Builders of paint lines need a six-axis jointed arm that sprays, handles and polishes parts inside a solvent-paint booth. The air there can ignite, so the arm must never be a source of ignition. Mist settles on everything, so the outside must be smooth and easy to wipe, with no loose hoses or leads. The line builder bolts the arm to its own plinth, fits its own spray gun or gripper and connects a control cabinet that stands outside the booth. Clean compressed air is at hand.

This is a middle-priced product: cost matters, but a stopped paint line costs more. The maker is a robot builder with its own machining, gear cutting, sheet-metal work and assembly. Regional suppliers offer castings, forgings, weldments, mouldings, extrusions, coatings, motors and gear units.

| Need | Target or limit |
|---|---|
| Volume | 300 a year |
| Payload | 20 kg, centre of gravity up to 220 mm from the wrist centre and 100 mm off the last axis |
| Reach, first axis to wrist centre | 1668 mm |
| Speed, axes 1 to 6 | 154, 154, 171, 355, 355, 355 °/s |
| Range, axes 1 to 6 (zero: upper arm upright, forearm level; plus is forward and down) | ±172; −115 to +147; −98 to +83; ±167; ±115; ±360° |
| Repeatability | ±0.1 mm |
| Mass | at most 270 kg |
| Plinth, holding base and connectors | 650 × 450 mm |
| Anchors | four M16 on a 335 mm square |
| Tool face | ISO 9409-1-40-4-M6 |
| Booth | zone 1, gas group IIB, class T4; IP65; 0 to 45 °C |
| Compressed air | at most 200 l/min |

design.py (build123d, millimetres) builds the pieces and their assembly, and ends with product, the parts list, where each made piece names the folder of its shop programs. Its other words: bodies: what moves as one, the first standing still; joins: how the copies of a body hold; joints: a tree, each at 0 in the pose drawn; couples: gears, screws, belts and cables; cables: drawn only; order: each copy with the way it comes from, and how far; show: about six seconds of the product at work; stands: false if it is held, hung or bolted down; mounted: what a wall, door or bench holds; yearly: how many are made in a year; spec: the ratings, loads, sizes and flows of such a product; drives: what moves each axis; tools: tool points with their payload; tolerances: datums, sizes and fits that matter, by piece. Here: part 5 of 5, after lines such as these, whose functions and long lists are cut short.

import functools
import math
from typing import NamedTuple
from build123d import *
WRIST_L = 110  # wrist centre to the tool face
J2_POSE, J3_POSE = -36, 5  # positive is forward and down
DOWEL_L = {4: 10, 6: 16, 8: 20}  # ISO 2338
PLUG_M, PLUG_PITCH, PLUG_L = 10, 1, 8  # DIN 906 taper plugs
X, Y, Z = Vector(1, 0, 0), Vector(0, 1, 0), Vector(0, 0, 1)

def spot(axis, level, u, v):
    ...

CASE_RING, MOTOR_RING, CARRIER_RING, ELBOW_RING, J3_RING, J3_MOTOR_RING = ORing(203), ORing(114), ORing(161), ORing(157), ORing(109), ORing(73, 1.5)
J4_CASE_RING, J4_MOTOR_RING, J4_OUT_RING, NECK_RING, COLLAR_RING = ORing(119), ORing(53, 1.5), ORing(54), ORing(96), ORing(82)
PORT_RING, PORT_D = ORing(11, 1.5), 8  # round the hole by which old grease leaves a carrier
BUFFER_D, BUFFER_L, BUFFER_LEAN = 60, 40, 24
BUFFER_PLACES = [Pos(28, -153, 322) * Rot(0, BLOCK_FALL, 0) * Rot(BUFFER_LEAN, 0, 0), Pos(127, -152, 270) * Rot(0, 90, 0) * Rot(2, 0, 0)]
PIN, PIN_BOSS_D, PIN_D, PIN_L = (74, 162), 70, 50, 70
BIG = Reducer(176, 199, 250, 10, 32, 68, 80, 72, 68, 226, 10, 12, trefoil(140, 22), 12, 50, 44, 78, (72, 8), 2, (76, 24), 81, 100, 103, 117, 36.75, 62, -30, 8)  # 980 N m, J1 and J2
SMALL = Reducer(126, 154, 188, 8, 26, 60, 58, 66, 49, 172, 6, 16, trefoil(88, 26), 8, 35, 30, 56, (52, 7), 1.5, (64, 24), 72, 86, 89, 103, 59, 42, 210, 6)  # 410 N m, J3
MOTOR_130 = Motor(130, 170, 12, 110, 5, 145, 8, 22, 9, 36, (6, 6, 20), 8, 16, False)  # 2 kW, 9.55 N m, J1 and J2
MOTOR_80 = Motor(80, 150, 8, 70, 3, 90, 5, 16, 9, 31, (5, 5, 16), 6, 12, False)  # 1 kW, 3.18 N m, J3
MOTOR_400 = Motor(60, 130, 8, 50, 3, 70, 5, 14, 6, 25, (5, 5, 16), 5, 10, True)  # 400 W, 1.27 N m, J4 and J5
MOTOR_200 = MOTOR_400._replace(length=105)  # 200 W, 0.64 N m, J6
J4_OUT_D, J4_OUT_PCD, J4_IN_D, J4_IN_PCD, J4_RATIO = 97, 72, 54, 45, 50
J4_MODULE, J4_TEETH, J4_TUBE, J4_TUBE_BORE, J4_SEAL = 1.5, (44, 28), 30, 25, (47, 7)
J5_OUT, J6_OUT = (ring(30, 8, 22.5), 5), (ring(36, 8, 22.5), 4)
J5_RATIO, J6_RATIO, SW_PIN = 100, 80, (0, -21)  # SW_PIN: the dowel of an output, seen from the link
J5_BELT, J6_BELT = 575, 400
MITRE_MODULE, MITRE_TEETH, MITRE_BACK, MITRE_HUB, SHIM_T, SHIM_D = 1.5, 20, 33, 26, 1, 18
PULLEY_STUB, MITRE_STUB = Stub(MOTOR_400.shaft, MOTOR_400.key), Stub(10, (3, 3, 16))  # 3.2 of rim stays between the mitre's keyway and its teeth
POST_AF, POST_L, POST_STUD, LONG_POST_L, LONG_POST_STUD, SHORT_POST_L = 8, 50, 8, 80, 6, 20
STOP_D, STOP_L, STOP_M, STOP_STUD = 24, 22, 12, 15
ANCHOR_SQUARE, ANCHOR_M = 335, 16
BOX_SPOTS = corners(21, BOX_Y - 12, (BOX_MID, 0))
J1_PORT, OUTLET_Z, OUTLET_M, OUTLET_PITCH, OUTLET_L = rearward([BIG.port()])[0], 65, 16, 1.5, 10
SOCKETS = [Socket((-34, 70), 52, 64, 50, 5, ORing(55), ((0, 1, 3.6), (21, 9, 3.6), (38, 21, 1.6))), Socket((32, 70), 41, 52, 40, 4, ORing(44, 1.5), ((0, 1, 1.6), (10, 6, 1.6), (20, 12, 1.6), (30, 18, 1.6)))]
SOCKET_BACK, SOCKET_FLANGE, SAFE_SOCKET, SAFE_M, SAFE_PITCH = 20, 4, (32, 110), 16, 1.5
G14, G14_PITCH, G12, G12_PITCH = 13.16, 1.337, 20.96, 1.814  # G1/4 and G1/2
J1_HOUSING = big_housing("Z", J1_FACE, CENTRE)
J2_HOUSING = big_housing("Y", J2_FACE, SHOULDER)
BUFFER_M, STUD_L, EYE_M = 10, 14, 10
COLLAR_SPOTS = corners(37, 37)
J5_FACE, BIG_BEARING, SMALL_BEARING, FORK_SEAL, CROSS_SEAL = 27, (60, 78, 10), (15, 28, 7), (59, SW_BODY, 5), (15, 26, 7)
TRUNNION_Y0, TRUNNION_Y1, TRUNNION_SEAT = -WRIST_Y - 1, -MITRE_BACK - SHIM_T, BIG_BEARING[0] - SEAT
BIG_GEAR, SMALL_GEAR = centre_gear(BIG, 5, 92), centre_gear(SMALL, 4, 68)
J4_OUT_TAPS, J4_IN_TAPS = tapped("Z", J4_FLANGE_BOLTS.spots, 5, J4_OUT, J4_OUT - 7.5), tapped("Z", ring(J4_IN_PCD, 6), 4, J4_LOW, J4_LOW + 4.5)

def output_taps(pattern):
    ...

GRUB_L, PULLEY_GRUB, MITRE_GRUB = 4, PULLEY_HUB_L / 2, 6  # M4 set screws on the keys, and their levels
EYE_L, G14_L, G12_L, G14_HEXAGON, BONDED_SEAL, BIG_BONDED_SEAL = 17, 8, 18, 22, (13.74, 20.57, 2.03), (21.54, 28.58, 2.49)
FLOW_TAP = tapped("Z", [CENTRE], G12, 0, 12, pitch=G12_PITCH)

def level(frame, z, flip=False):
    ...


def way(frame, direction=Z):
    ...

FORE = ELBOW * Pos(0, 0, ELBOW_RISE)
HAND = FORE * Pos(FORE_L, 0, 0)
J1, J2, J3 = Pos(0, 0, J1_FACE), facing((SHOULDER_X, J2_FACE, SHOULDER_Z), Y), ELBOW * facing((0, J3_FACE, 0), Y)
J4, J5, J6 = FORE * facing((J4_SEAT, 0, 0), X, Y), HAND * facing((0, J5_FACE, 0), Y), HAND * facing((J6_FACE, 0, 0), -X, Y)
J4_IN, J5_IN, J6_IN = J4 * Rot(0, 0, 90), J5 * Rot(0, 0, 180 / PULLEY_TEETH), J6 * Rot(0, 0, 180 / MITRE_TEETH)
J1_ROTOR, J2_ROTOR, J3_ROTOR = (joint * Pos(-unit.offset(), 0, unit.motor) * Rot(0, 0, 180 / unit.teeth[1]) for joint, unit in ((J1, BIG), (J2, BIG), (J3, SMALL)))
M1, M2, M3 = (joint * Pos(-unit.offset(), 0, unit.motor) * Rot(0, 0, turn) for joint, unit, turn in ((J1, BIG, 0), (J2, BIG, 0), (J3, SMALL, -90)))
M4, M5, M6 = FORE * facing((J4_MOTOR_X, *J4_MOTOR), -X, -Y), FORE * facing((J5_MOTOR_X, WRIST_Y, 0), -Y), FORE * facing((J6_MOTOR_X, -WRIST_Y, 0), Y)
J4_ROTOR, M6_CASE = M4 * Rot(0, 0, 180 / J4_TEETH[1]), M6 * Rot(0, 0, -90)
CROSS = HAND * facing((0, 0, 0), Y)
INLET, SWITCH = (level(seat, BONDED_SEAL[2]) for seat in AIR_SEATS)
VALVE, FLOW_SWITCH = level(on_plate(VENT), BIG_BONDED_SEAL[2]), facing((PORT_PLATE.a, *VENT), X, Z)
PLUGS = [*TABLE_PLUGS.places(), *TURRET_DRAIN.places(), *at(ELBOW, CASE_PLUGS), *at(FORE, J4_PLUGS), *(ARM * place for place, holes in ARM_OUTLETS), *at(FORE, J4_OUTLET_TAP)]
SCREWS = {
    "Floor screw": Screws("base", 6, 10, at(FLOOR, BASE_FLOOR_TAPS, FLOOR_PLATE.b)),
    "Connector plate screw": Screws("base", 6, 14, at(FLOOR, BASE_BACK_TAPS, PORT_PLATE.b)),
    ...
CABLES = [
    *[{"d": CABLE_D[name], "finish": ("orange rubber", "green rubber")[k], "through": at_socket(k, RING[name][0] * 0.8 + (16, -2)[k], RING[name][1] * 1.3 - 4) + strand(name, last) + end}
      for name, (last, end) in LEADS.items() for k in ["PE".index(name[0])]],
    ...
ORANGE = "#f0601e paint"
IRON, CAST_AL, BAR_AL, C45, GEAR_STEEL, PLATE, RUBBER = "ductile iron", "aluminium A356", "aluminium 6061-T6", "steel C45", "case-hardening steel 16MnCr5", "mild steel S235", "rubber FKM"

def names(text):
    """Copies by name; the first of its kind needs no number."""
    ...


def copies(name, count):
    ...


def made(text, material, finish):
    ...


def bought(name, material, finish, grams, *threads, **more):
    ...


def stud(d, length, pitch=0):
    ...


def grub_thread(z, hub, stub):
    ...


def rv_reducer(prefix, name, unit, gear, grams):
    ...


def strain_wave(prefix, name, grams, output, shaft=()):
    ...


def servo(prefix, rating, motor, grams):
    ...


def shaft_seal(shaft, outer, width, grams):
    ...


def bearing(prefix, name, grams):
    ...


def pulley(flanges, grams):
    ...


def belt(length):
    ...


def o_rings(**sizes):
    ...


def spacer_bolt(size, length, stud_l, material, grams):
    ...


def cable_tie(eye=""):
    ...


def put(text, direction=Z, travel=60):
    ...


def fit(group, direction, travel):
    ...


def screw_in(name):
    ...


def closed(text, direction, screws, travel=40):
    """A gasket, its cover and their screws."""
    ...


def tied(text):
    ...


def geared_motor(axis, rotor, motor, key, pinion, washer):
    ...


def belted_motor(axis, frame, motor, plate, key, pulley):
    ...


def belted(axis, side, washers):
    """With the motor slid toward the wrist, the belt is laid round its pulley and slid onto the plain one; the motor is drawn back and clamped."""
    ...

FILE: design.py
def big_joint(k, joint, rotor):
    """The seal, reducer, tube and motor of J1 or J2 go into their housing."""
    axis, back, front = f"J{k}", way(joint), way(joint, -Z)
    return [put(f"Big seal-{k}", back, 20), put(f"Case O-ring-{k}", front, 20),
            {"group": f"{axis} reducer", "steps": [put(f"Big reducer case-{k}, Big reducer carrier-{k}, Big reducer input-{k}"), put(f"Big gear-{k}, Dowel-{k + 5}", back, 20), screw_in(f"{axis} gear screw")]},
            fit(f"{axis} reducer", front, 120), screw_in(f"{axis} case screw"), put(f"Big tube-{k}", front, 140), screw_in(f"{axis} tube screw"),
            put(f"Big liner-{2 * k - 1}", front, 70), put(f"Big liner-{2 * k}", back, 70), put(f"Motor O-ring-{k}", back, 20),
            geared_motor(axis, rotor, f"Big motor-{k}, Big rotor-{k}", f"Big key-{k}", f"Big pinion-{k}", f"Big washer-{k}"), fit(f"{axis} drive", back, 80), screw_in(f"{axis} motor screw")]


def joined(how, *pairs):
    return [[*names(pair), how] for pair in pairs]


def hinge(name, on, moves, frame, travel=None):
    return {"name": name, "type": "hinge", "on": on, "moves": moves, "at": frame.position, "axis": way(frame), **({"range": travel} if travel else {})}


def clocked(housing):
    """A reducer's seat and the hole of its clocking pin are cut in one set-up, and hold their places."""
    seat, pin = housing.seat, housing.case_pin
    u, v, r = seat.outline[0]
    wall = tuple(spot(seat.axis, seat.top + 8, u + r, v))
    return {"datums": [tuple(spot(seat.axis, seat.top, u + r + 15, v)), wall],
            "features": [{"at": wall, "position": 0.05}, {"at": tuple(spot(pin.axis, pin.mouth + 4, *pin.spots[0])), "d": pin.d, "position": 0.05}]}


def couple(follows, drive, between, **how):
    return {"follows": follows, "drive": drive, "between": names(between), **how}


def drive(joint, motor, torque, ratio, efficiency, bears, speed, **more):
    """The motor's rated torque, and three times that in a start, through the gearing; or what the reducer bears, where that is less."""
    given = torque * ratio * efficiency
    return {"joint": joint, "by": names(motor), "rated": int(min(given, bears[0])), "peak": int(min(3 * given, bears[1])), "speed": speed, "brake": True, **more}


AHEAD, ABOVE = way(FORE, X), way(FORE, Z)
PLATE_WASHER_COPIES = copies("Plate washer", 8)
CARRIED = {
    "base": "Base",
    "turret": "Turntable, Turret, Turret gasket, Turret door, Shoulder gasket, Shoulder cover, Big reducer case, Big reducer case-2, Big motor, Big motor-2, Big seal, Big seal-2, Case O-ring, Case O-ring-2, "
              "Motor O-ring, Motor O-ring-2, Dowel-4, Dowel-5, Dowel-6, Dowel-7, Plug, Plug-2, Plug-3, Post, Post-2, Post washer, Post washer-2, Saddle tie, Hexagon plug, Hexagon plug-2, Eye bolt, Turret buffer, Turret buffer-2, Stop pin",
    "upper arm": "Upper arm, Hub cover, Hub cover-2, Hub cover-3, Elbow cap, Arm gasket, Arm door, Big reducer carrier-2, Big tube-2, Big liner-3, Big liner-4, J3 reducer carrier, Small tube, Small liner, Small liner-2, Dowel-2, Dowel-3, "
                 "Head gasket, Carrier O-ring-2, J3 O-ring, Port O-ring-2, Port O-ring-3, Plug-8, Plug-9, Eye tie, Eye tie-2, Earth tag-3, Stop pin-2",
    "elbow": "Elbow housing, Gear case, Elbow gasket, Elbow cover, Rear gasket, Rear cover, J4 housing, J3 reducer case, J3 motor, J3 seal, Elbow O-ring, Elbow buffer, J4 reducer case, Small motor, J4 seal, "
             "J3 O-ring-2, J3 motor O-ring, J4 case O-ring, J4 motor O-ring, Plug-4, Plug-5, Plug-6, Plug-7, Plug-10, Post-3, Post-4, Post washer-3, Post washer-4, Saddle tie-2, Middle dowel, Stop pin-3, Stop block",
    "forearm": "J4 flange, Zero block, J4 tube, J4 liner, J4 liner-2, Neck, Wrist box, Wrist gasket, Wrist gasket-2, Wrist cover, Wrist cover-2, Motor plate, Motor plate-2, J4 reducer output, J5 reducer case, Small motor-2, J6 motor, "
               "J5 belt, J6 belt, Fork bearing outer, Fork seal, Bearing plate, J4 output O-ring, Neck O-ring, Collar O-ring, Short post, Neck tie, Air fork, Tube clip, Tube clip-2, "
               "Dowel-8, Middle dowel-2, Middle dowel-3, Middle dowel-4, " + ", ".join(PLATE_WASHER_COPIES),
    "wrist": "Tilting body, Trunnion, Wrist cap, Lid gasket, Gear lid, J5 reducer output, J6 reducer case, Fork bearing inner, Sealed bearing outer, Shaft bearing outer, Cross seal, Small dowel, Small dowel-3",
    "flange": "Tool flange, J6 reducer output, Small dowel-2",
    "J1 gear": "Big reducer input, Big gear", "J1 rotor": "Big rotor, Big key, Big pinion, Big washer",
    "J2 gear": "Big reducer input-2, Big gear-2", "J2 rotor": "Big rotor-2, Big key-2, Big pinion-2, Big washer-2",
    "J3 gear": "J3 reducer input, Small gear", "J3 rotor": "J3 rotor, Small key, Small pinion, J3 washer",
    "J4 gear": "J4 reducer input, J4 gear", "J4 rotor": "Small rotor, Small key-2, J4 pinion, J4 washer",
    "J5 input": "J5 reducer input, Small key-5, Driven pulley", "J5 rotor": "Small rotor-2, Small key-3, Motor pulley",
    "J6 input": "J6 reducer input, Mitre key-2, Mitre gear-2, Shim-2", "J6 rotor": "J6 rotor, Small key-4, Motor pulley-2",
    "cross shaft": "Cross shaft, Small key-6, Mitre key, Driven pulley-2, Mitre gear, Shim, Sealed bearing inner, Shaft bearing inner",
}
BIG_RATIO, SMALL_RATIO, J4_GEARING = BIG.teeth[0] / BIG.teeth[1], SMALL.teeth[0] / SMALL.teeth[1], J4_TEETH[0] / J4_TEETH[1]
PAINTED_OVER = "cap", "cover", "door", "Neck", "Collar", "J2 case", "J3 case", "J4 housing", "Zero block"  # screws whose heads show

product = {
    "name": "Six-axis explosion-proof painting robot, 20 kg, 1668 mm",
    "yearly": 300,
    "pieces": {
        **made("Base, Turntable, Upper arm", IRON, ORANGE),
        **made("Turret, Duct cover, Shoulder cover, Elbow housing, Elbow cover, Rear cover, J4 housing, Neck, Wrist box, Wrist cover, Tilting body", CAST_AL, ORANGE),
        **made("Hub cover, Elbow cap, J4 flange, Zero block, Wrist cap", BAR_AL, ORANGE), **made("Gear case", BAR_AL, "aluminium"),
        **made("Floor plate, Connector plate, Turret door, Arm door, Gear lid", PLATE, ORANGE), **made("Motor plate, Bearing plate", PLATE, "zinc steel"),
        **made("Tool flange, Trunnion, Stop block, Big washer, J3 washer, J4 washer", C45, "blackened steel"), **made("Big tube, Small tube, J4 tube, Cross shaft", C45, "bright steel"),
        **made("Big gear, Big pinion, Small gear, Small pinion, J4 gear, J4 pinion", GEAR_STEEL, "blackened steel"),
        **made("Floor gasket, Connector gasket, Duct gasket, Turret gasket, Shoulder gasket, Arm gasket, Elbow gasket, Rear gasket, Wrist gasket, Lid gasket, Head gasket", RUBBER, "black rubber"),
        **made("Big liner, Small liner, J4 liner", "PA6", "white plastic"),
        **rv_reducer("Big", "hollow cycloidal RV reducer, 36.75 to 1, 980 N m, 2450 in a start, with seal and main bearing for 2450 N m of tilt", BIG, BIG_GEAR, (8300, 10000, 1200)),
        **rv_reducer("J3", "hollow cycloidal reducer, 59 to 1, 410 N m, 1030 in a start, with seal and main bearing for 1200 N m of tilt", SMALL, SMALL_GEAR, (4750, 4000, 550)),
        **strain_wave("J4", "strain wave reducer, hollow unit 32, 50 to 1, 76 N m, bore 36, sealed, with output bearing for 580 N m of tilt", (3060, 900, 400), J4_OUT_TAPS, [J4_IN_TAPS]),
        **strain_wave("J5", "strain wave reducer, high-torque shaft unit 20, 100 to 1, 52 N m at 2000 rpm, 107 in a start", (950, 330, 100), output_taps(J5_OUT)),
        **strain_wave("J6", "strain wave reducer, shaft unit 20, 80 to 1, 34 N m", (950, 330, 130), output_taps(J6_OUT)),
        **servo("Big", "2 kW, 9.55 N m at 2000 rpm, 3000 at most", MOTOR_130, 8400), **servo("J3", "1 kW, 3.18 N m at 3000 rpm, 5000 at most", MOTOR_80, 3600),
        **servo("Small", "400 W, 1.27 N m at 3000 rpm, 6000 at most", MOTOR_400, 1700), **servo("J6", "200 W, 0.64 N m at 3000 rpm, 5000 at most", MOTOR_200, 1300),
        "Big key": bought("parallel key DIN6885 A 6 x 6 x 20, steel C45", C45, "bright steel", 5.3), "Small key": bought("parallel key DIN6885 A 5 x 5 x 16, steel C45", C45, "bright steel", 2.9),
        "Mitre key": bought("parallel key DIN6885 A 3 x 3 x 16, steel C45", C45, "bright steel", 1.1),
        "Plate washer": {"bought": "ISO7089 M5"}, "Post washer": {"bought": "ISO7089 M5"},
        "Motor pulley": pulley("two flanges", 36), "Driven pulley": pulley("no flanges", 34),
        "J5 belt": belt(J5_BELT), "J6 belt": belt(J6_BELT),
        "Mitre gear": bought("hardened Zerol mitre gear, module 1.5, 20 teeth, bore 10, keyway", C45, "blackened steel", 70, grub_thread(MITRE_GRUB, MITRE_HUB, MITRE_STUB)),
        "Shim": bought("shim ring 10 x 18 x 1, steel", "steel", "bright steel", 1.4),
        **bearing("Fork", "6812-2RS C3, 60 x 78 x 10", (55, 48)), **bearing("Sealed", "6902-2RS, 15 x 28 x 7", (11, 6)),
        "Shaft bearing outer": {"bought": "BEARING 6902"}, "Shaft bearing inner": {"bought": "BEARING 6902"},
        "Big seal": shaft_seal(BIG.tube, *BIG.seal, 37), "J3 seal": shaft_seal(SMALL.tube, *SMALL.seal, 18), "J4 seal": shaft_seal(J4_TUBE, *J4_SEAL, 12),
        "Fork seal": shaft_seal(*FORK_SEAL, 12), "Cross seal": shaft_seal(*CROSS_SEAL, 4),
        **o_rings(Port=PORT_RING, Power=SOCKETS[0].seal, Signal=SOCKETS[1].seal),
        **o_rings(Case=CASE_RING, Motor=MOTOR_RING, Carrier=CARRIER_RING, Elbow=ELBOW_RING, J3=J3_RING, J3_motor=J3_MOTOR_RING, J4_case=J4_CASE_RING, J4_motor=J4_MOTOR_RING, J4_output=J4_OUT_RING, Neck=NECK_RING, Collar=COLLAR_RING),
        "Bonded seal": bought("bonded seal G 1/4, 13.74 x 20.57 x 2.03, FKM, 400 bar", "zinc steel", "zinc steel", 2.1),  # its lip is drawn as part of its ring
        "Valve seal": bought("bonded seal G 1/2, 21.54 x 28.58 x 2.49, FKM, 400 bar", "zinc steel", "zinc steel", 4.5),
        **{name: {"bought": f"ISO2338 {d}x{DOWEL_L[d]}"} for name, d in (("Dowel", 8), ("Middle dowel", 6), ("Small dowel", 4))},
        "Base plug": bought("taper screw plug DIN906 M16x1.5, steel, hexagon socket 8", PLATE, ORANGE, 13, stud(OUTLET_M, OUTLET_L, OUTLET_PITCH)),
        "Plug": bought("taper screw plug DIN906 M10x1, steel, hexagon socket 5", PLATE, "zinc steel", 3.9, stud(PLUG_M, PLUG_L, PLUG_PITCH)),
        "Hexagon plug": bought("taper screw plug M10x1, steel, hexagon head 17", PLATE, ORANGE, 23, stud(PLUG_M, PLUG_L, PLUG_PITCH)),
        "Eye bolt": bought("eye bolt DIN580 M10, 230 kg, steel C15E, zinc-plated", "forged steel C15E", ORANGE, 93, stud(EYE_M, EYE_L)),  # for the turret alone, 84 kg with the J1 drive
        # the buffers meet the upper arm at J2 -120 and +161, and at J3 -171, before metal meets metal or the harness is overwound
        "Turret buffer": bought(f"stop buffer {BUFFER_D} x {BUFFER_L} on a steel foot, stud M10", "polyurethane", ORANGE, 270, stud(BUFFER_M, STUD_L)),
        "Elbow buffer": bought(f"stop buffer {PIN_D} x {PIN_L} on a steel foot and core, stud M10", "polyurethane", ORANGE, 390, stud(BUFFER_M, STUD_L)),
        "Stop pin": bought(f"stop pin {STOP_D} x {STOP_L}, polyurethane sleeve on a steel core, stud M12, hexagon socket 8", "steel", ORANGE, 62, stud(STOP_M, STOP_STUD)),
        "Post": spacer_bolt(5, POST_L, POST_STUD, "zinc steel", 21), "Long post": spacer_bolt(5, LONG_POST_L, LONG_POST_STUD, "zinc steel", 34),
        "Short post": spacer_bolt(5, SHORT_POST_L, POST_STUD, "zinc steel", 8),
        "Base tie": cable_tie(), "Neck tie": cable_tie(), "Eye tie": cable_tie(" with screw eye M5"), "Saddle tie": cable_tie(" with a saddle for two screws M5"),
        "Tube clip": bought("nylon P-clip for 6 mm, eye M4", "pa66", "natural white nylon", 0.8),
        "Power socket": bought("flameproof flange connector Ex d IIB, IP66, 500 V, 10 pins of 46 A and 21 of 13 A, keyed, its nut locked by a screw", "aluminium", "nickel", 260),
        "Signal socket": bought("flameproof flange connector Ex d IIB, IP66, 37 pins of 5 A, keyed, its nut locked by a screw", "aluminium", "nickel", 150),
        "Switch socket": bought("panel connector M12, 4 pins, for Ex ia circuits, IP67, stud M16x1.5", "brass", "nickel", 20, stud(SAFE_M, G14_L, SAFE_PITCH)),
        "Air inlet": bought("push-in bulkhead union G1/4, 8 mm tube to 6 mm tube, 10 bar", "brass", "nickel", 30, stud(G14, G14_L, G14_PITCH)),
        "Air fork": bought("push-in Y-piece for 6 mm tube, 10 bar", "PBT", "black plastic", 5),
        "Relief valve": bought("purge relief valve G1/2 with spark arrestor, opens at 10 mbar, 140 l/min at 15 mbar", "brass", "brass", 150, stud(G12, G12_L, G12_PITCH)),
        "Flow switch": bought("air flow switch G1/2, Ex ia, closes above 100 l/min", "brass", "brass", 170, FLOW_TAP.threads()),
        "Pressure switch": bought("pressure switch G1/4, Ex ia, closed from 0.5 to 50 mbar", "brass", "brass", 90, stud(G14, G14_L, G14_PITCH)),
        "Earth tag": bought("ring cable lug M5, 2.5 mm2, uninsulated", "copper, tinned", "tin", 1.1),
        # Screws in reducers and at their flanges are of grade 12.9, the others 8.8. Every screw, post and set screw goes in with thread locker,
        # which also seals the holes that go through a wall; it isn't drawn
        **{name: {"bought": f"{s.standard} M{s.size}x{s.length}", **({"finish": ORANGE} if any(word in name for word in PAINTED_OVER) else {})} for name, s in SCREWS.items()},
    },
    "bodies": {body: names(text) + [copy for name, s in SCREWS.items() if s.body == body for copy in copies(name, len(s.places))] for body, text in CARRIED.items()},
    # Six kinds of bolted face have no room for a groove, and are laid in flange sealant: turret on turntable, the tubes' flanges, J4 housing on elbow housing,
    # J5 reducer in the wrist box, and trunnion and J6 reducer on the tilting body. It seals and holds nothing, so it is no join and isn't drawn
    "joins": [
        *joined("press", "Dowel-1, Base", "Dowel-2, Upper arm", "Dowel-3, Upper arm", "Dowel-4, Turntable", "Dowel-5, Turntable", "Dowel-6, Big reducer case-1", "Dowel-7, Big reducer case-2",
                "Dowel-8, J4 flange", "Middle dowel-1, J3 reducer case", "Middle dowel-2, J4 flange", "Middle dowel-3, J4 flange", "Middle dowel-4, Neck",
                "Small dowel-1, J5 reducer output", "Small dowel-2, J6 reducer output", "Small dowel-3, Wrist cap",
                "Big seal-1, Turntable", "Big seal-2, Turret", "J3 seal, Gear case", "J4 seal, J4 housing", "Fork seal, Wrist box", "Cross seal, Trunnion",
                "Fork bearing outer, Wrist box", "Sealed bearing inner, Cross shaft", "Shaft bearing inner, Cross shaft"),
        *joined("glue", "Big liner-1, Big tube-1", "Big liner-2, Big tube-1", "Big liner-3, Big tube-2", "Big liner-4, Big tube-2", "Small liner-1, Small tube", "Small liner-2, Small tube", "J4 liner-1, J4 tube", "J4 liner-2, J4 tube"),
        *joined("tie", "Base tie, Long post", "Neck tie, Short post")],
    # The ranges are kept by the controller. Past them, J1 meets the base's lug at 173.3 each way, J3 folds onto its two pins at 84.2, and J4 meets its block at 168 each way
    "joints": [
        hinge("J1", "base", "turret", J1, [-172, 172]), hinge("J2", "turret", "upper arm", J2, [-115 - J2_POSE, 147 - J2_POSE]), hinge("J3", "upper arm", "elbow", J3, [-98 - J3_POSE, 83 - J3_POSE]),
        hinge("J4", "elbow", "forearm", J4, [-167, 167]), hinge("J5", "forearm", "wrist", J5, [-115, 115]), hinge("J6", "wrist", "flange", J6, [-360, 360]),
        *[hinge(body, on, body, frame) for body, on, frame in (
            ("J1 gear", "turret", J1), ("J1 rotor", "turret", M1), ("J2 gear", "turret", J2), ("J2 rotor", "turret", M2), ("J3 gear", "elbow", J3), ("J3 rotor", "elbow", M3), ("J4 gear", "elbow", J4), ("J4 rotor", "elbow", M4),
            ("J5 input", "forearm", J5), ("J5 rotor", "forearm", M5), ("J6 input", "wrist", J6), ("cross shaft", "wrist", level(CROSS, TRUNNION_Y1)), ("J6 rotor", "forearm", M6))],
    ],
    "couples": [
        couple("J1 gear", "J1", "Big reducer input-1, Big reducer carrier-1", ratio=-BIG.ratio, unit=True), couple("J1 rotor", "J1 gear", "Big pinion-1, Big gear-1", ratio=-BIG_RATIO),
        couple("J2 gear", "J2", "Big reducer input-2, Big reducer carrier-2", ratio=BIG.ratio, unit=True), couple("J2 rotor", "J2 gear", "Big pinion-2, Big gear-2", ratio=-BIG_RATIO),
        couple("J3 gear", "J3", "J3 reducer input, J3 reducer carrier", ratio=-SMALL.ratio, unit=True), couple("J3 rotor", "J3 gear", "Small pinion, Small gear", ratio=-SMALL_RATIO),
        couple("J4 gear", "J4", "J4 reducer input, J4 reducer output", ratio=-J4_RATIO, unit=True), couple("J4 rotor", "J4 gear", "J4 pinion, J4 gear", ratio=J4_GEARING),
        couple("J5 input", "J5", "J5 reducer input, J5 reducer output", ratio=-J5_RATIO, unit=True), couple("J5 rotor", "J5 input", "Motor pulley-1, Driven pulley-1", belt="J5 belt-1"),
        couple("J6 input", "J6", "J6 reducer input, J6 reducer output", ratio=-J6_RATIO, unit=True), couple("cross shaft", "J6 input", "Mitre gear-1, Mitre gear-2", ratio=-1),
        couple("J6 rotor", "cross shaft", "Motor pulley-2, Driven pulley-2", belt="J6 belt-1"),  # it also makes one turn for each turn of J5, which is left out
    ],
    # With 20 kg at 223 from the wrist centre, weight alone asks at most 0, 872, 314, 45, 45 and 20 N m of J1 to J6, and tilts the bearings of J1 and J4 with 1150 and 220.
    # The controller works out each move from the load and the pose, and lowers the accelerations so that no drive passes its peak or, over a cycle, its rated torque, and no main bearing its tilt.
    # With that load at full reach, J2 then gets 7 rad/s2 (J5 holds 104 N m, J4's bearing 480), and J1 6 with it (540).
    "drives": [
        drive("J1", "Big motor-1, Big rotor-1", 9.55, BIG.ratio * BIG_RATIO, 0.8, (980, 2450), 154), drive("J2", "Big motor-2, Big rotor-2", 9.55, BIG.ratio * BIG_RATIO, 0.8, (980, 2450), 154),
        drive("J3", "J3 motor, J3 rotor", 3.18, SMALL.ratio * SMALL_RATIO, 0.78, (410, 1030), 171), drive("J4", "Small motor-1, Small rotor-1", 1.27, J4_RATIO * J4_GEARING, 0.68, (76, 216), 355),
        drive("J5", "Small motor-2, Small rotor-2", 1.27, J5_RATIO, 0.68, (52, 107), 355), drive("J6", "J6 motor, J6 rotor", 0.64, J6_RATIO, 0.66, (34, 74), 355, **{"with": "J5"}),
    ],
    "tools": [{"on": "Tool flange-1", "at": (HAND * Pos(WRIST_L, 0, 0)).position, "payload_kg": 20}],
    # The six servo drivers with their fuses, the purge controller with its Ex ia barriers, and the two-channel stop chain, which drops the drivers' contactor, the brakes and the encoders' supply,
    # stand in the cabinet (3 x 380 V, 3.6 kVA), which is left out. All leads are torsion cable of thin-walled ETFE cores, good for 360 degrees a metre each way.
    # Power socket: U, V, W from each driver (220 V; J1 and J2 9 A on 1.5 mm2, J3 5.5 A on 0.75 mm2, J4 and J5 2.6 A and J6 1.6 A on 0.5 mm2; three times that for a second in a start), 24 V 1 A for each brake, and earth.
    #   The phases of J1 to J3 (27 A at most) and earth have the ten pins of 46 A; the other nine phases (7.8 A at most) and the twelve brake cores have those of 13 A.
    #   One orange cable runs to each motor's power and brake plug, and its earth core to the motor's frame. Three green wires of 2.5 mm2 earth the connector plate, the base and the upper arm, on bare metal.
    #   The tilting body and the tool flange carry no live part; their bearings run in conductive grease, which drains static charge to the wrist box.
    # Signal socket: for each motor 5 V 0.2 A, a serial pair, and two cores of its thermal protector, which lies in the stop chain: 36 pins, and one for the screens. One green cable runs to each encoder's plug.
    #   The encoders keep their turn counts without a battery, so the robot holds no cell that stays live without purge air.
    # Switch socket: the two black leads, of two cores each, from the pressure switch and the flow switch, apart from all other pins.
    # The blue tube takes purge air from the inlet to the noses of both wrist covers; it flows back past every motor to the flow switch and the relief valve.
    #   2 bar at the inlet give 140 l/min, and 15 mbar in the robot. The stop chain closes only after three minutes of unbroken flow, seven fills of the robot, and opens under 0.5 mbar.
    # The harness is tied before and after each of J1 to J4, and twists between the ties in lined tubes; at J4 over 730 of length with its loop, which is 230 degrees a metre. Its braided sleeve isn't drawn
    "cables": CABLES,
    "order": [
        put("Base"), put("Dowel-1, Carrier O-ring-1, Port O-ring-1", Z, 110), put("Base plug", Y, 15),
        {"group": "turret", "steps": [
            put("Turntable"), put("Stop pin-1", -Z, 20), *big_joint(1, J1, J1_ROTOR), put("Plug-1, Plug-2, Dowel-4, Dowel-5", Z, 20),
            {"put": names("Turret"), "path": [Z * 60, Y * 8.5, Z * 160]}, screw_in("Turret screw"), put("Eye bolt, Hexagon plug-1", Z, 30)]},
        fit("turret", Z, 150), screw_in("J1 carrier screw"),
        *big_joint(2, J2, J2_ROTOR), put("Plug-3, Post washer-1, Post washer-2", Y, 20), put("Post-1, Post-2", Y, 20), *[put(f"Turret buffer-{k + 1}", way(place), 20) for k, place in enumerate(BUFFER_PLACES)],
        {"group": "upper arm", "steps": [put("Upper arm"), put("Dowel-2, Dowel-3, Carrier O-ring-2, J3 O-ring-1, Port O-ring-2, Port O-ring-3, Stop pin-2", Y, 20), *[put(f"Plug-{k}", way(PLUGS[k - 1]), 15) for k in (8, 9)]]},
        fit("upper arm", -Y, 60), screw_in("J2 carrier screw"),
        {"group": "elbow", "steps": [
            put("Elbow housing"), put("Elbow O-ring", -Y, 20), {"group": "J3 reducer", "steps": [put("J3 reducer case, J3 reducer carrier, J3 reducer input"), put("Middle dowel-1", Y, 20)]}, fit("J3 reducer", -Y, 80), screw_in("J3 case screw"),
            put("Small gear", Y, 180), screw_in("J3 gear screw"),
            {"group": "gear case", "steps": [put("Gear case"), put("J3 O-ring-2", -Y, 10), put("J3 seal, J3 motor O-ring, Plug-4, Plug-5", Y, 20)]}, fit("gear case", Y, 180), screw_in("Gear case screw"),
            put("Small tube", -Y, 130), screw_in("J3 tube screw"), put("Small liner-1", -Y, 60), put("Small liner-2", Y, 60),
            geared_motor("J3", J3_ROTOR, "J3 motor, J3 rotor", "Small key-1", "Small pinion", "J3 washer"), fit("J3 drive", Y, 180), screw_in("J3 motor screw"), put("Post washer-3, Post washer-4", Y, 10), put("Post-3, Post-4", Y, 20),
            {"group": "J4", "steps": [
                put("J4 housing"), put("J4 seal, J4 motor O-ring, Plug-6, Plug-7", -AHEAD, 20), put("J4 case O-ring, Plug-10", AHEAD, 40),
                {"group": "J4 reducer", "steps": [put("J4 reducer case, J4 reducer output, J4 reducer input"), put("J4 gear", -AHEAD, 20), screw_in("J4 gear screw")]},
                fit("J4 reducer", AHEAD, 90), screw_in("J4 case screw"), put("Stop block", AHEAD, 20), screw_in("Stop block screw"),
                geared_motor("J4", J4_ROTOR, "Small motor-1, Small rotor-1", "Small key-2", "J4 pinion", "J4 washer"), fit("J4 drive", -AHEAD, 50), screw_in("J4 motor screw")]},
            fit("J4", AHEAD, 220), screw_in("J4 housing screw"), put("Elbow buffer, Stop pin-3", -Y, 20)]},
        fit("elbow", Y, 100), screw_in("J3 carrier screw"),
        {"group": "J4 flange", "steps": [put("J4 flange"), put("Middle dowel-2, J4 output O-ring", -AHEAD, 10), put("Dowel-8, Middle dowel-3", AHEAD, 25), put("J4 tube", AHEAD, 130), screw_in("J4 tube screw"), put("J4 liner-2", AHEAD, 70),
                                         put("Zero block", -Y, 20), screw_in("Zero block screw")]},
        fit("J4 flange", AHEAD, 120), screw_in("J4 output screw"), put("J4 liner-1", -AHEAD, 70),
        {"group": "neck", "steps": [put("Neck"), put("Neck O-ring", -AHEAD, 10), put("Middle dowel-4, Short post", AHEAD, 40)]}, fit("neck", AHEAD, 80), screw_in("Neck screw"),
        # With every cover still off, the harness, which hangs on the connector plate, is drawn in through the duct and the four tubes, and tied
        {"group": "connectors", "steps": [
            put("Connector plate"), put("Power O-ring, Signal O-ring, Bonded seal-1, Valve seal", -X, 10), put("Power socket, Signal socket, Switch socket", -X, 40), screw_in("Power socket screw"), screw_in("Signal socket screw"),
            put("Air inlet, Relief valve", -X, 30), put("Bonded seal-2, Connector gasket", X, 30), put("Pressure switch, Flow switch, Long post", X, 20), put("Earth tag-1", X, 10), screw_in("Plate earth screw"), tied("Base tie")]},
        fit("connectors", -X, 110), screw_in("Connector plate screw"), put("Earth tag-2", Z, 10), screw_in("Base earth screw"),
        put("Earth tag-3", Y, 10), screw_in("Arm earth screw"), tied("Saddle tie-1"), screw_in("Turret tie screw"), tied("Eye tie-1, Eye tie-2"), screw_in("Arm tie screw"),
        tied("Saddle tie-2"), screw_in("Elbow tie screw"), tied("Neck tie"),
        {"group": "wrist", "steps": [
            put("Wrist box"), put("Collar O-ring", -AHEAD, 10), put("Fork seal", -Y, 25), put("Fork bearing outer, Fork bearing inner", -Y, 20), put("Bearing plate", -Y, 10), screw_in("Bearing plate screw"), put("Tilting body", AHEAD, 130),
            {"group": "J5 reducer", "steps": [put("J5 reducer case, J5 reducer output, J5 reducer input"), put("Small dowel-1", -Y, 15)]}, fit("J5 reducer", Y, 60), screw_in("J5 case screw"), screw_in("J5 output screw"),
            {"group": "J6 reducer", "steps": [
                put("J6 reducer case, J6 reducer output, J6 reducer input"), put("Small dowel-2", AHEAD, 15), put("Shim-2", -AHEAD, 40), put("Mitre key-2", way(J6_IN, X), 10), put("Mitre gear-2", -AHEAD, 40), screw_in("J6 input set screw")]},
            fit("J6 reducer", AHEAD, 70), put("Wrist cap", AHEAD, 50), screw_in("Wrist cap screw"), put("Small dowel-3", ABOVE, 15), put("Tool flange", AHEAD, 20), screw_in("Tool flange screw"),
            {"group": "trunnion", "steps": [
                put("Trunnion"), put("Cross seal", -Y, 30), {"group": "cross shaft", "steps": [put("Cross shaft"), put("Sealed bearing outer, Sealed bearing inner", Y, 60)]}, fit("cross shaft", -Y, 70),
                put("Shaft bearing outer, Shaft bearing inner", Y, 35), put("Shim-1", Y, 40), put("Small key-6, Mitre key-1", AHEAD, 10), put("Mitre gear-1", Y, 40), screw_in("Cross gear set screw")]},
            fit("trunnion", -Y, 70), screw_in("Trunnion screw"), *closed("Lid gasket, Gear lid", -ABOVE, "Gear lid screw"),
            put("Driven pulley-2", -Y, 30), screw_in("Cross pulley set screw"), put("Small key-5", way(J5_IN, X), 10), put("Driven pulley-1", Y, 30), screw_in("J5 input set screw")]},
        fit("wrist", AHEAD, 30), *[{"put": [f"Collar screw-{k + 1}"], "path": [AHEAD * -35, way(FORE, Vector(0, *s)) * 3]} for k, s in enumerate(COLLAR_SPOTS)],
        # The leads and the air tubes are laid in the empty wrist box; each motor's tail, with its plugs, then stands in the opening on the other side
        {"put": names("Air fork"), "path": [ABOVE * -20, Y * 90]}, put("Tube clip-1", Y, 10), screw_in("Left clip screw"), put("Tube clip-2", -Y, 10), screw_in("Right clip screw"),
        belted_motor("J5", M5, "Small motor-2, Small rotor-2", "Motor plate-1", "Small key-3", "Motor pulley-1"), fit("J5 drive", Y, 160),
        belted_motor("J6", M6, "J6 motor, J6 rotor", "Motor plate-2", "Small key-4", "Motor pulley-2"), fit("J6 drive", -Y, 140),
        # the motors are plugged in, the belts go on, the gear rooms are greased, and the covers close
        *belted("J5", Y, PLATE_WASHER_COPIES[:4]), *belted("J6", -Y, PLATE_WASHER_COPIES[4:]),
        *closed("Wrist gasket-1, Wrist cover-1", Y, "Left cover screw"), *closed("Wrist gasket-2, Wrist cover-2", -Y, "Right cover screw"),
        *closed("Elbow gasket, Elbow cover", Y, "Elbow cover screw", 60), *closed("Rear gasket, Rear cover", -AHEAD, "Rear cover screw"),
        *closed("Head gasket, Elbow cap", -Y, "Elbow cap screw", 50), *closed("Hub cover-1, Hub cover-2, Hub cover-3", -Y, "Hub cover screw"), *closed("Arm gasket, Arm door", Y, "Arm door screw"),
        *closed("Shoulder gasket, Shoulder cover", Y, "Shoulder cover screw", 200), put("Hexagon plug-2", Z, 20), *closed("Turret gasket, Turret door", Y, "Turret door screw"),
        put("Duct gasket", Z, 40), {"put": names("Duct cover"), "path": [Z * 35, X * -80]},
        {"put": copies("Duct cover screw", len(BOX_SPOTS)), "path": [Z * 80, X * -80]},
        *closed("Floor gasket, Floor plate", -Z, "Floor screw", 20),
    ],
    "show": [
        {"move": {"J1": -50, "J2": 50, "J3": -15, "J4": 40, "J5": 50, "J6": -120}, "seconds": 1.5},
        {"move": {"J1": 50, "J2": 50, "J3": -15, "J4": -40, "J5": 50, "J6": 120}, "seconds": 1.4},
        {"move": {"J1": 50, "J2": 62, "J3": 15, "J4": 40, "J5": -65, "J6": 200}, "seconds": 0.8},
        {"move": {"J1": -50, "J2": 62, "J3": 15, "J4": -40, "J5": -65, "J6": -200}, "seconds": 1.4},
        {"move": {"J1": 0, "J2": 0, "J3": 0, "J4": 0, "J5": 0, "J6": 0}, "seconds": 1.4},
    ],
    # the two pin holes of the turret and the turntable get their last reaming with the two screwed together
    "tolerances": {"together": [["Turret", "Turntable"]], "Turntable": clocked(J1_HOUSING), "Turret": clocked(J2_HOUSING)},
    "stands": False,  # it is anchored by four M16
    "mounted": ["Base-1"],
    "spec": {"grams": 270000, "ip": 65, "mates": [["Tool flange-1", "PCD 40"], ["Base-1", f"holes {ANCHOR_SQUARE}"]], "loads": [{"on": "Tool flange-1", "newtons": 200, "way": [0, 0, -1]}],
             "flows": [{"of": "air", "bar": 0.015, "in": level(INLET, 10).position, "out": level(VALVE, 4).position, "bore": 4}]},
}
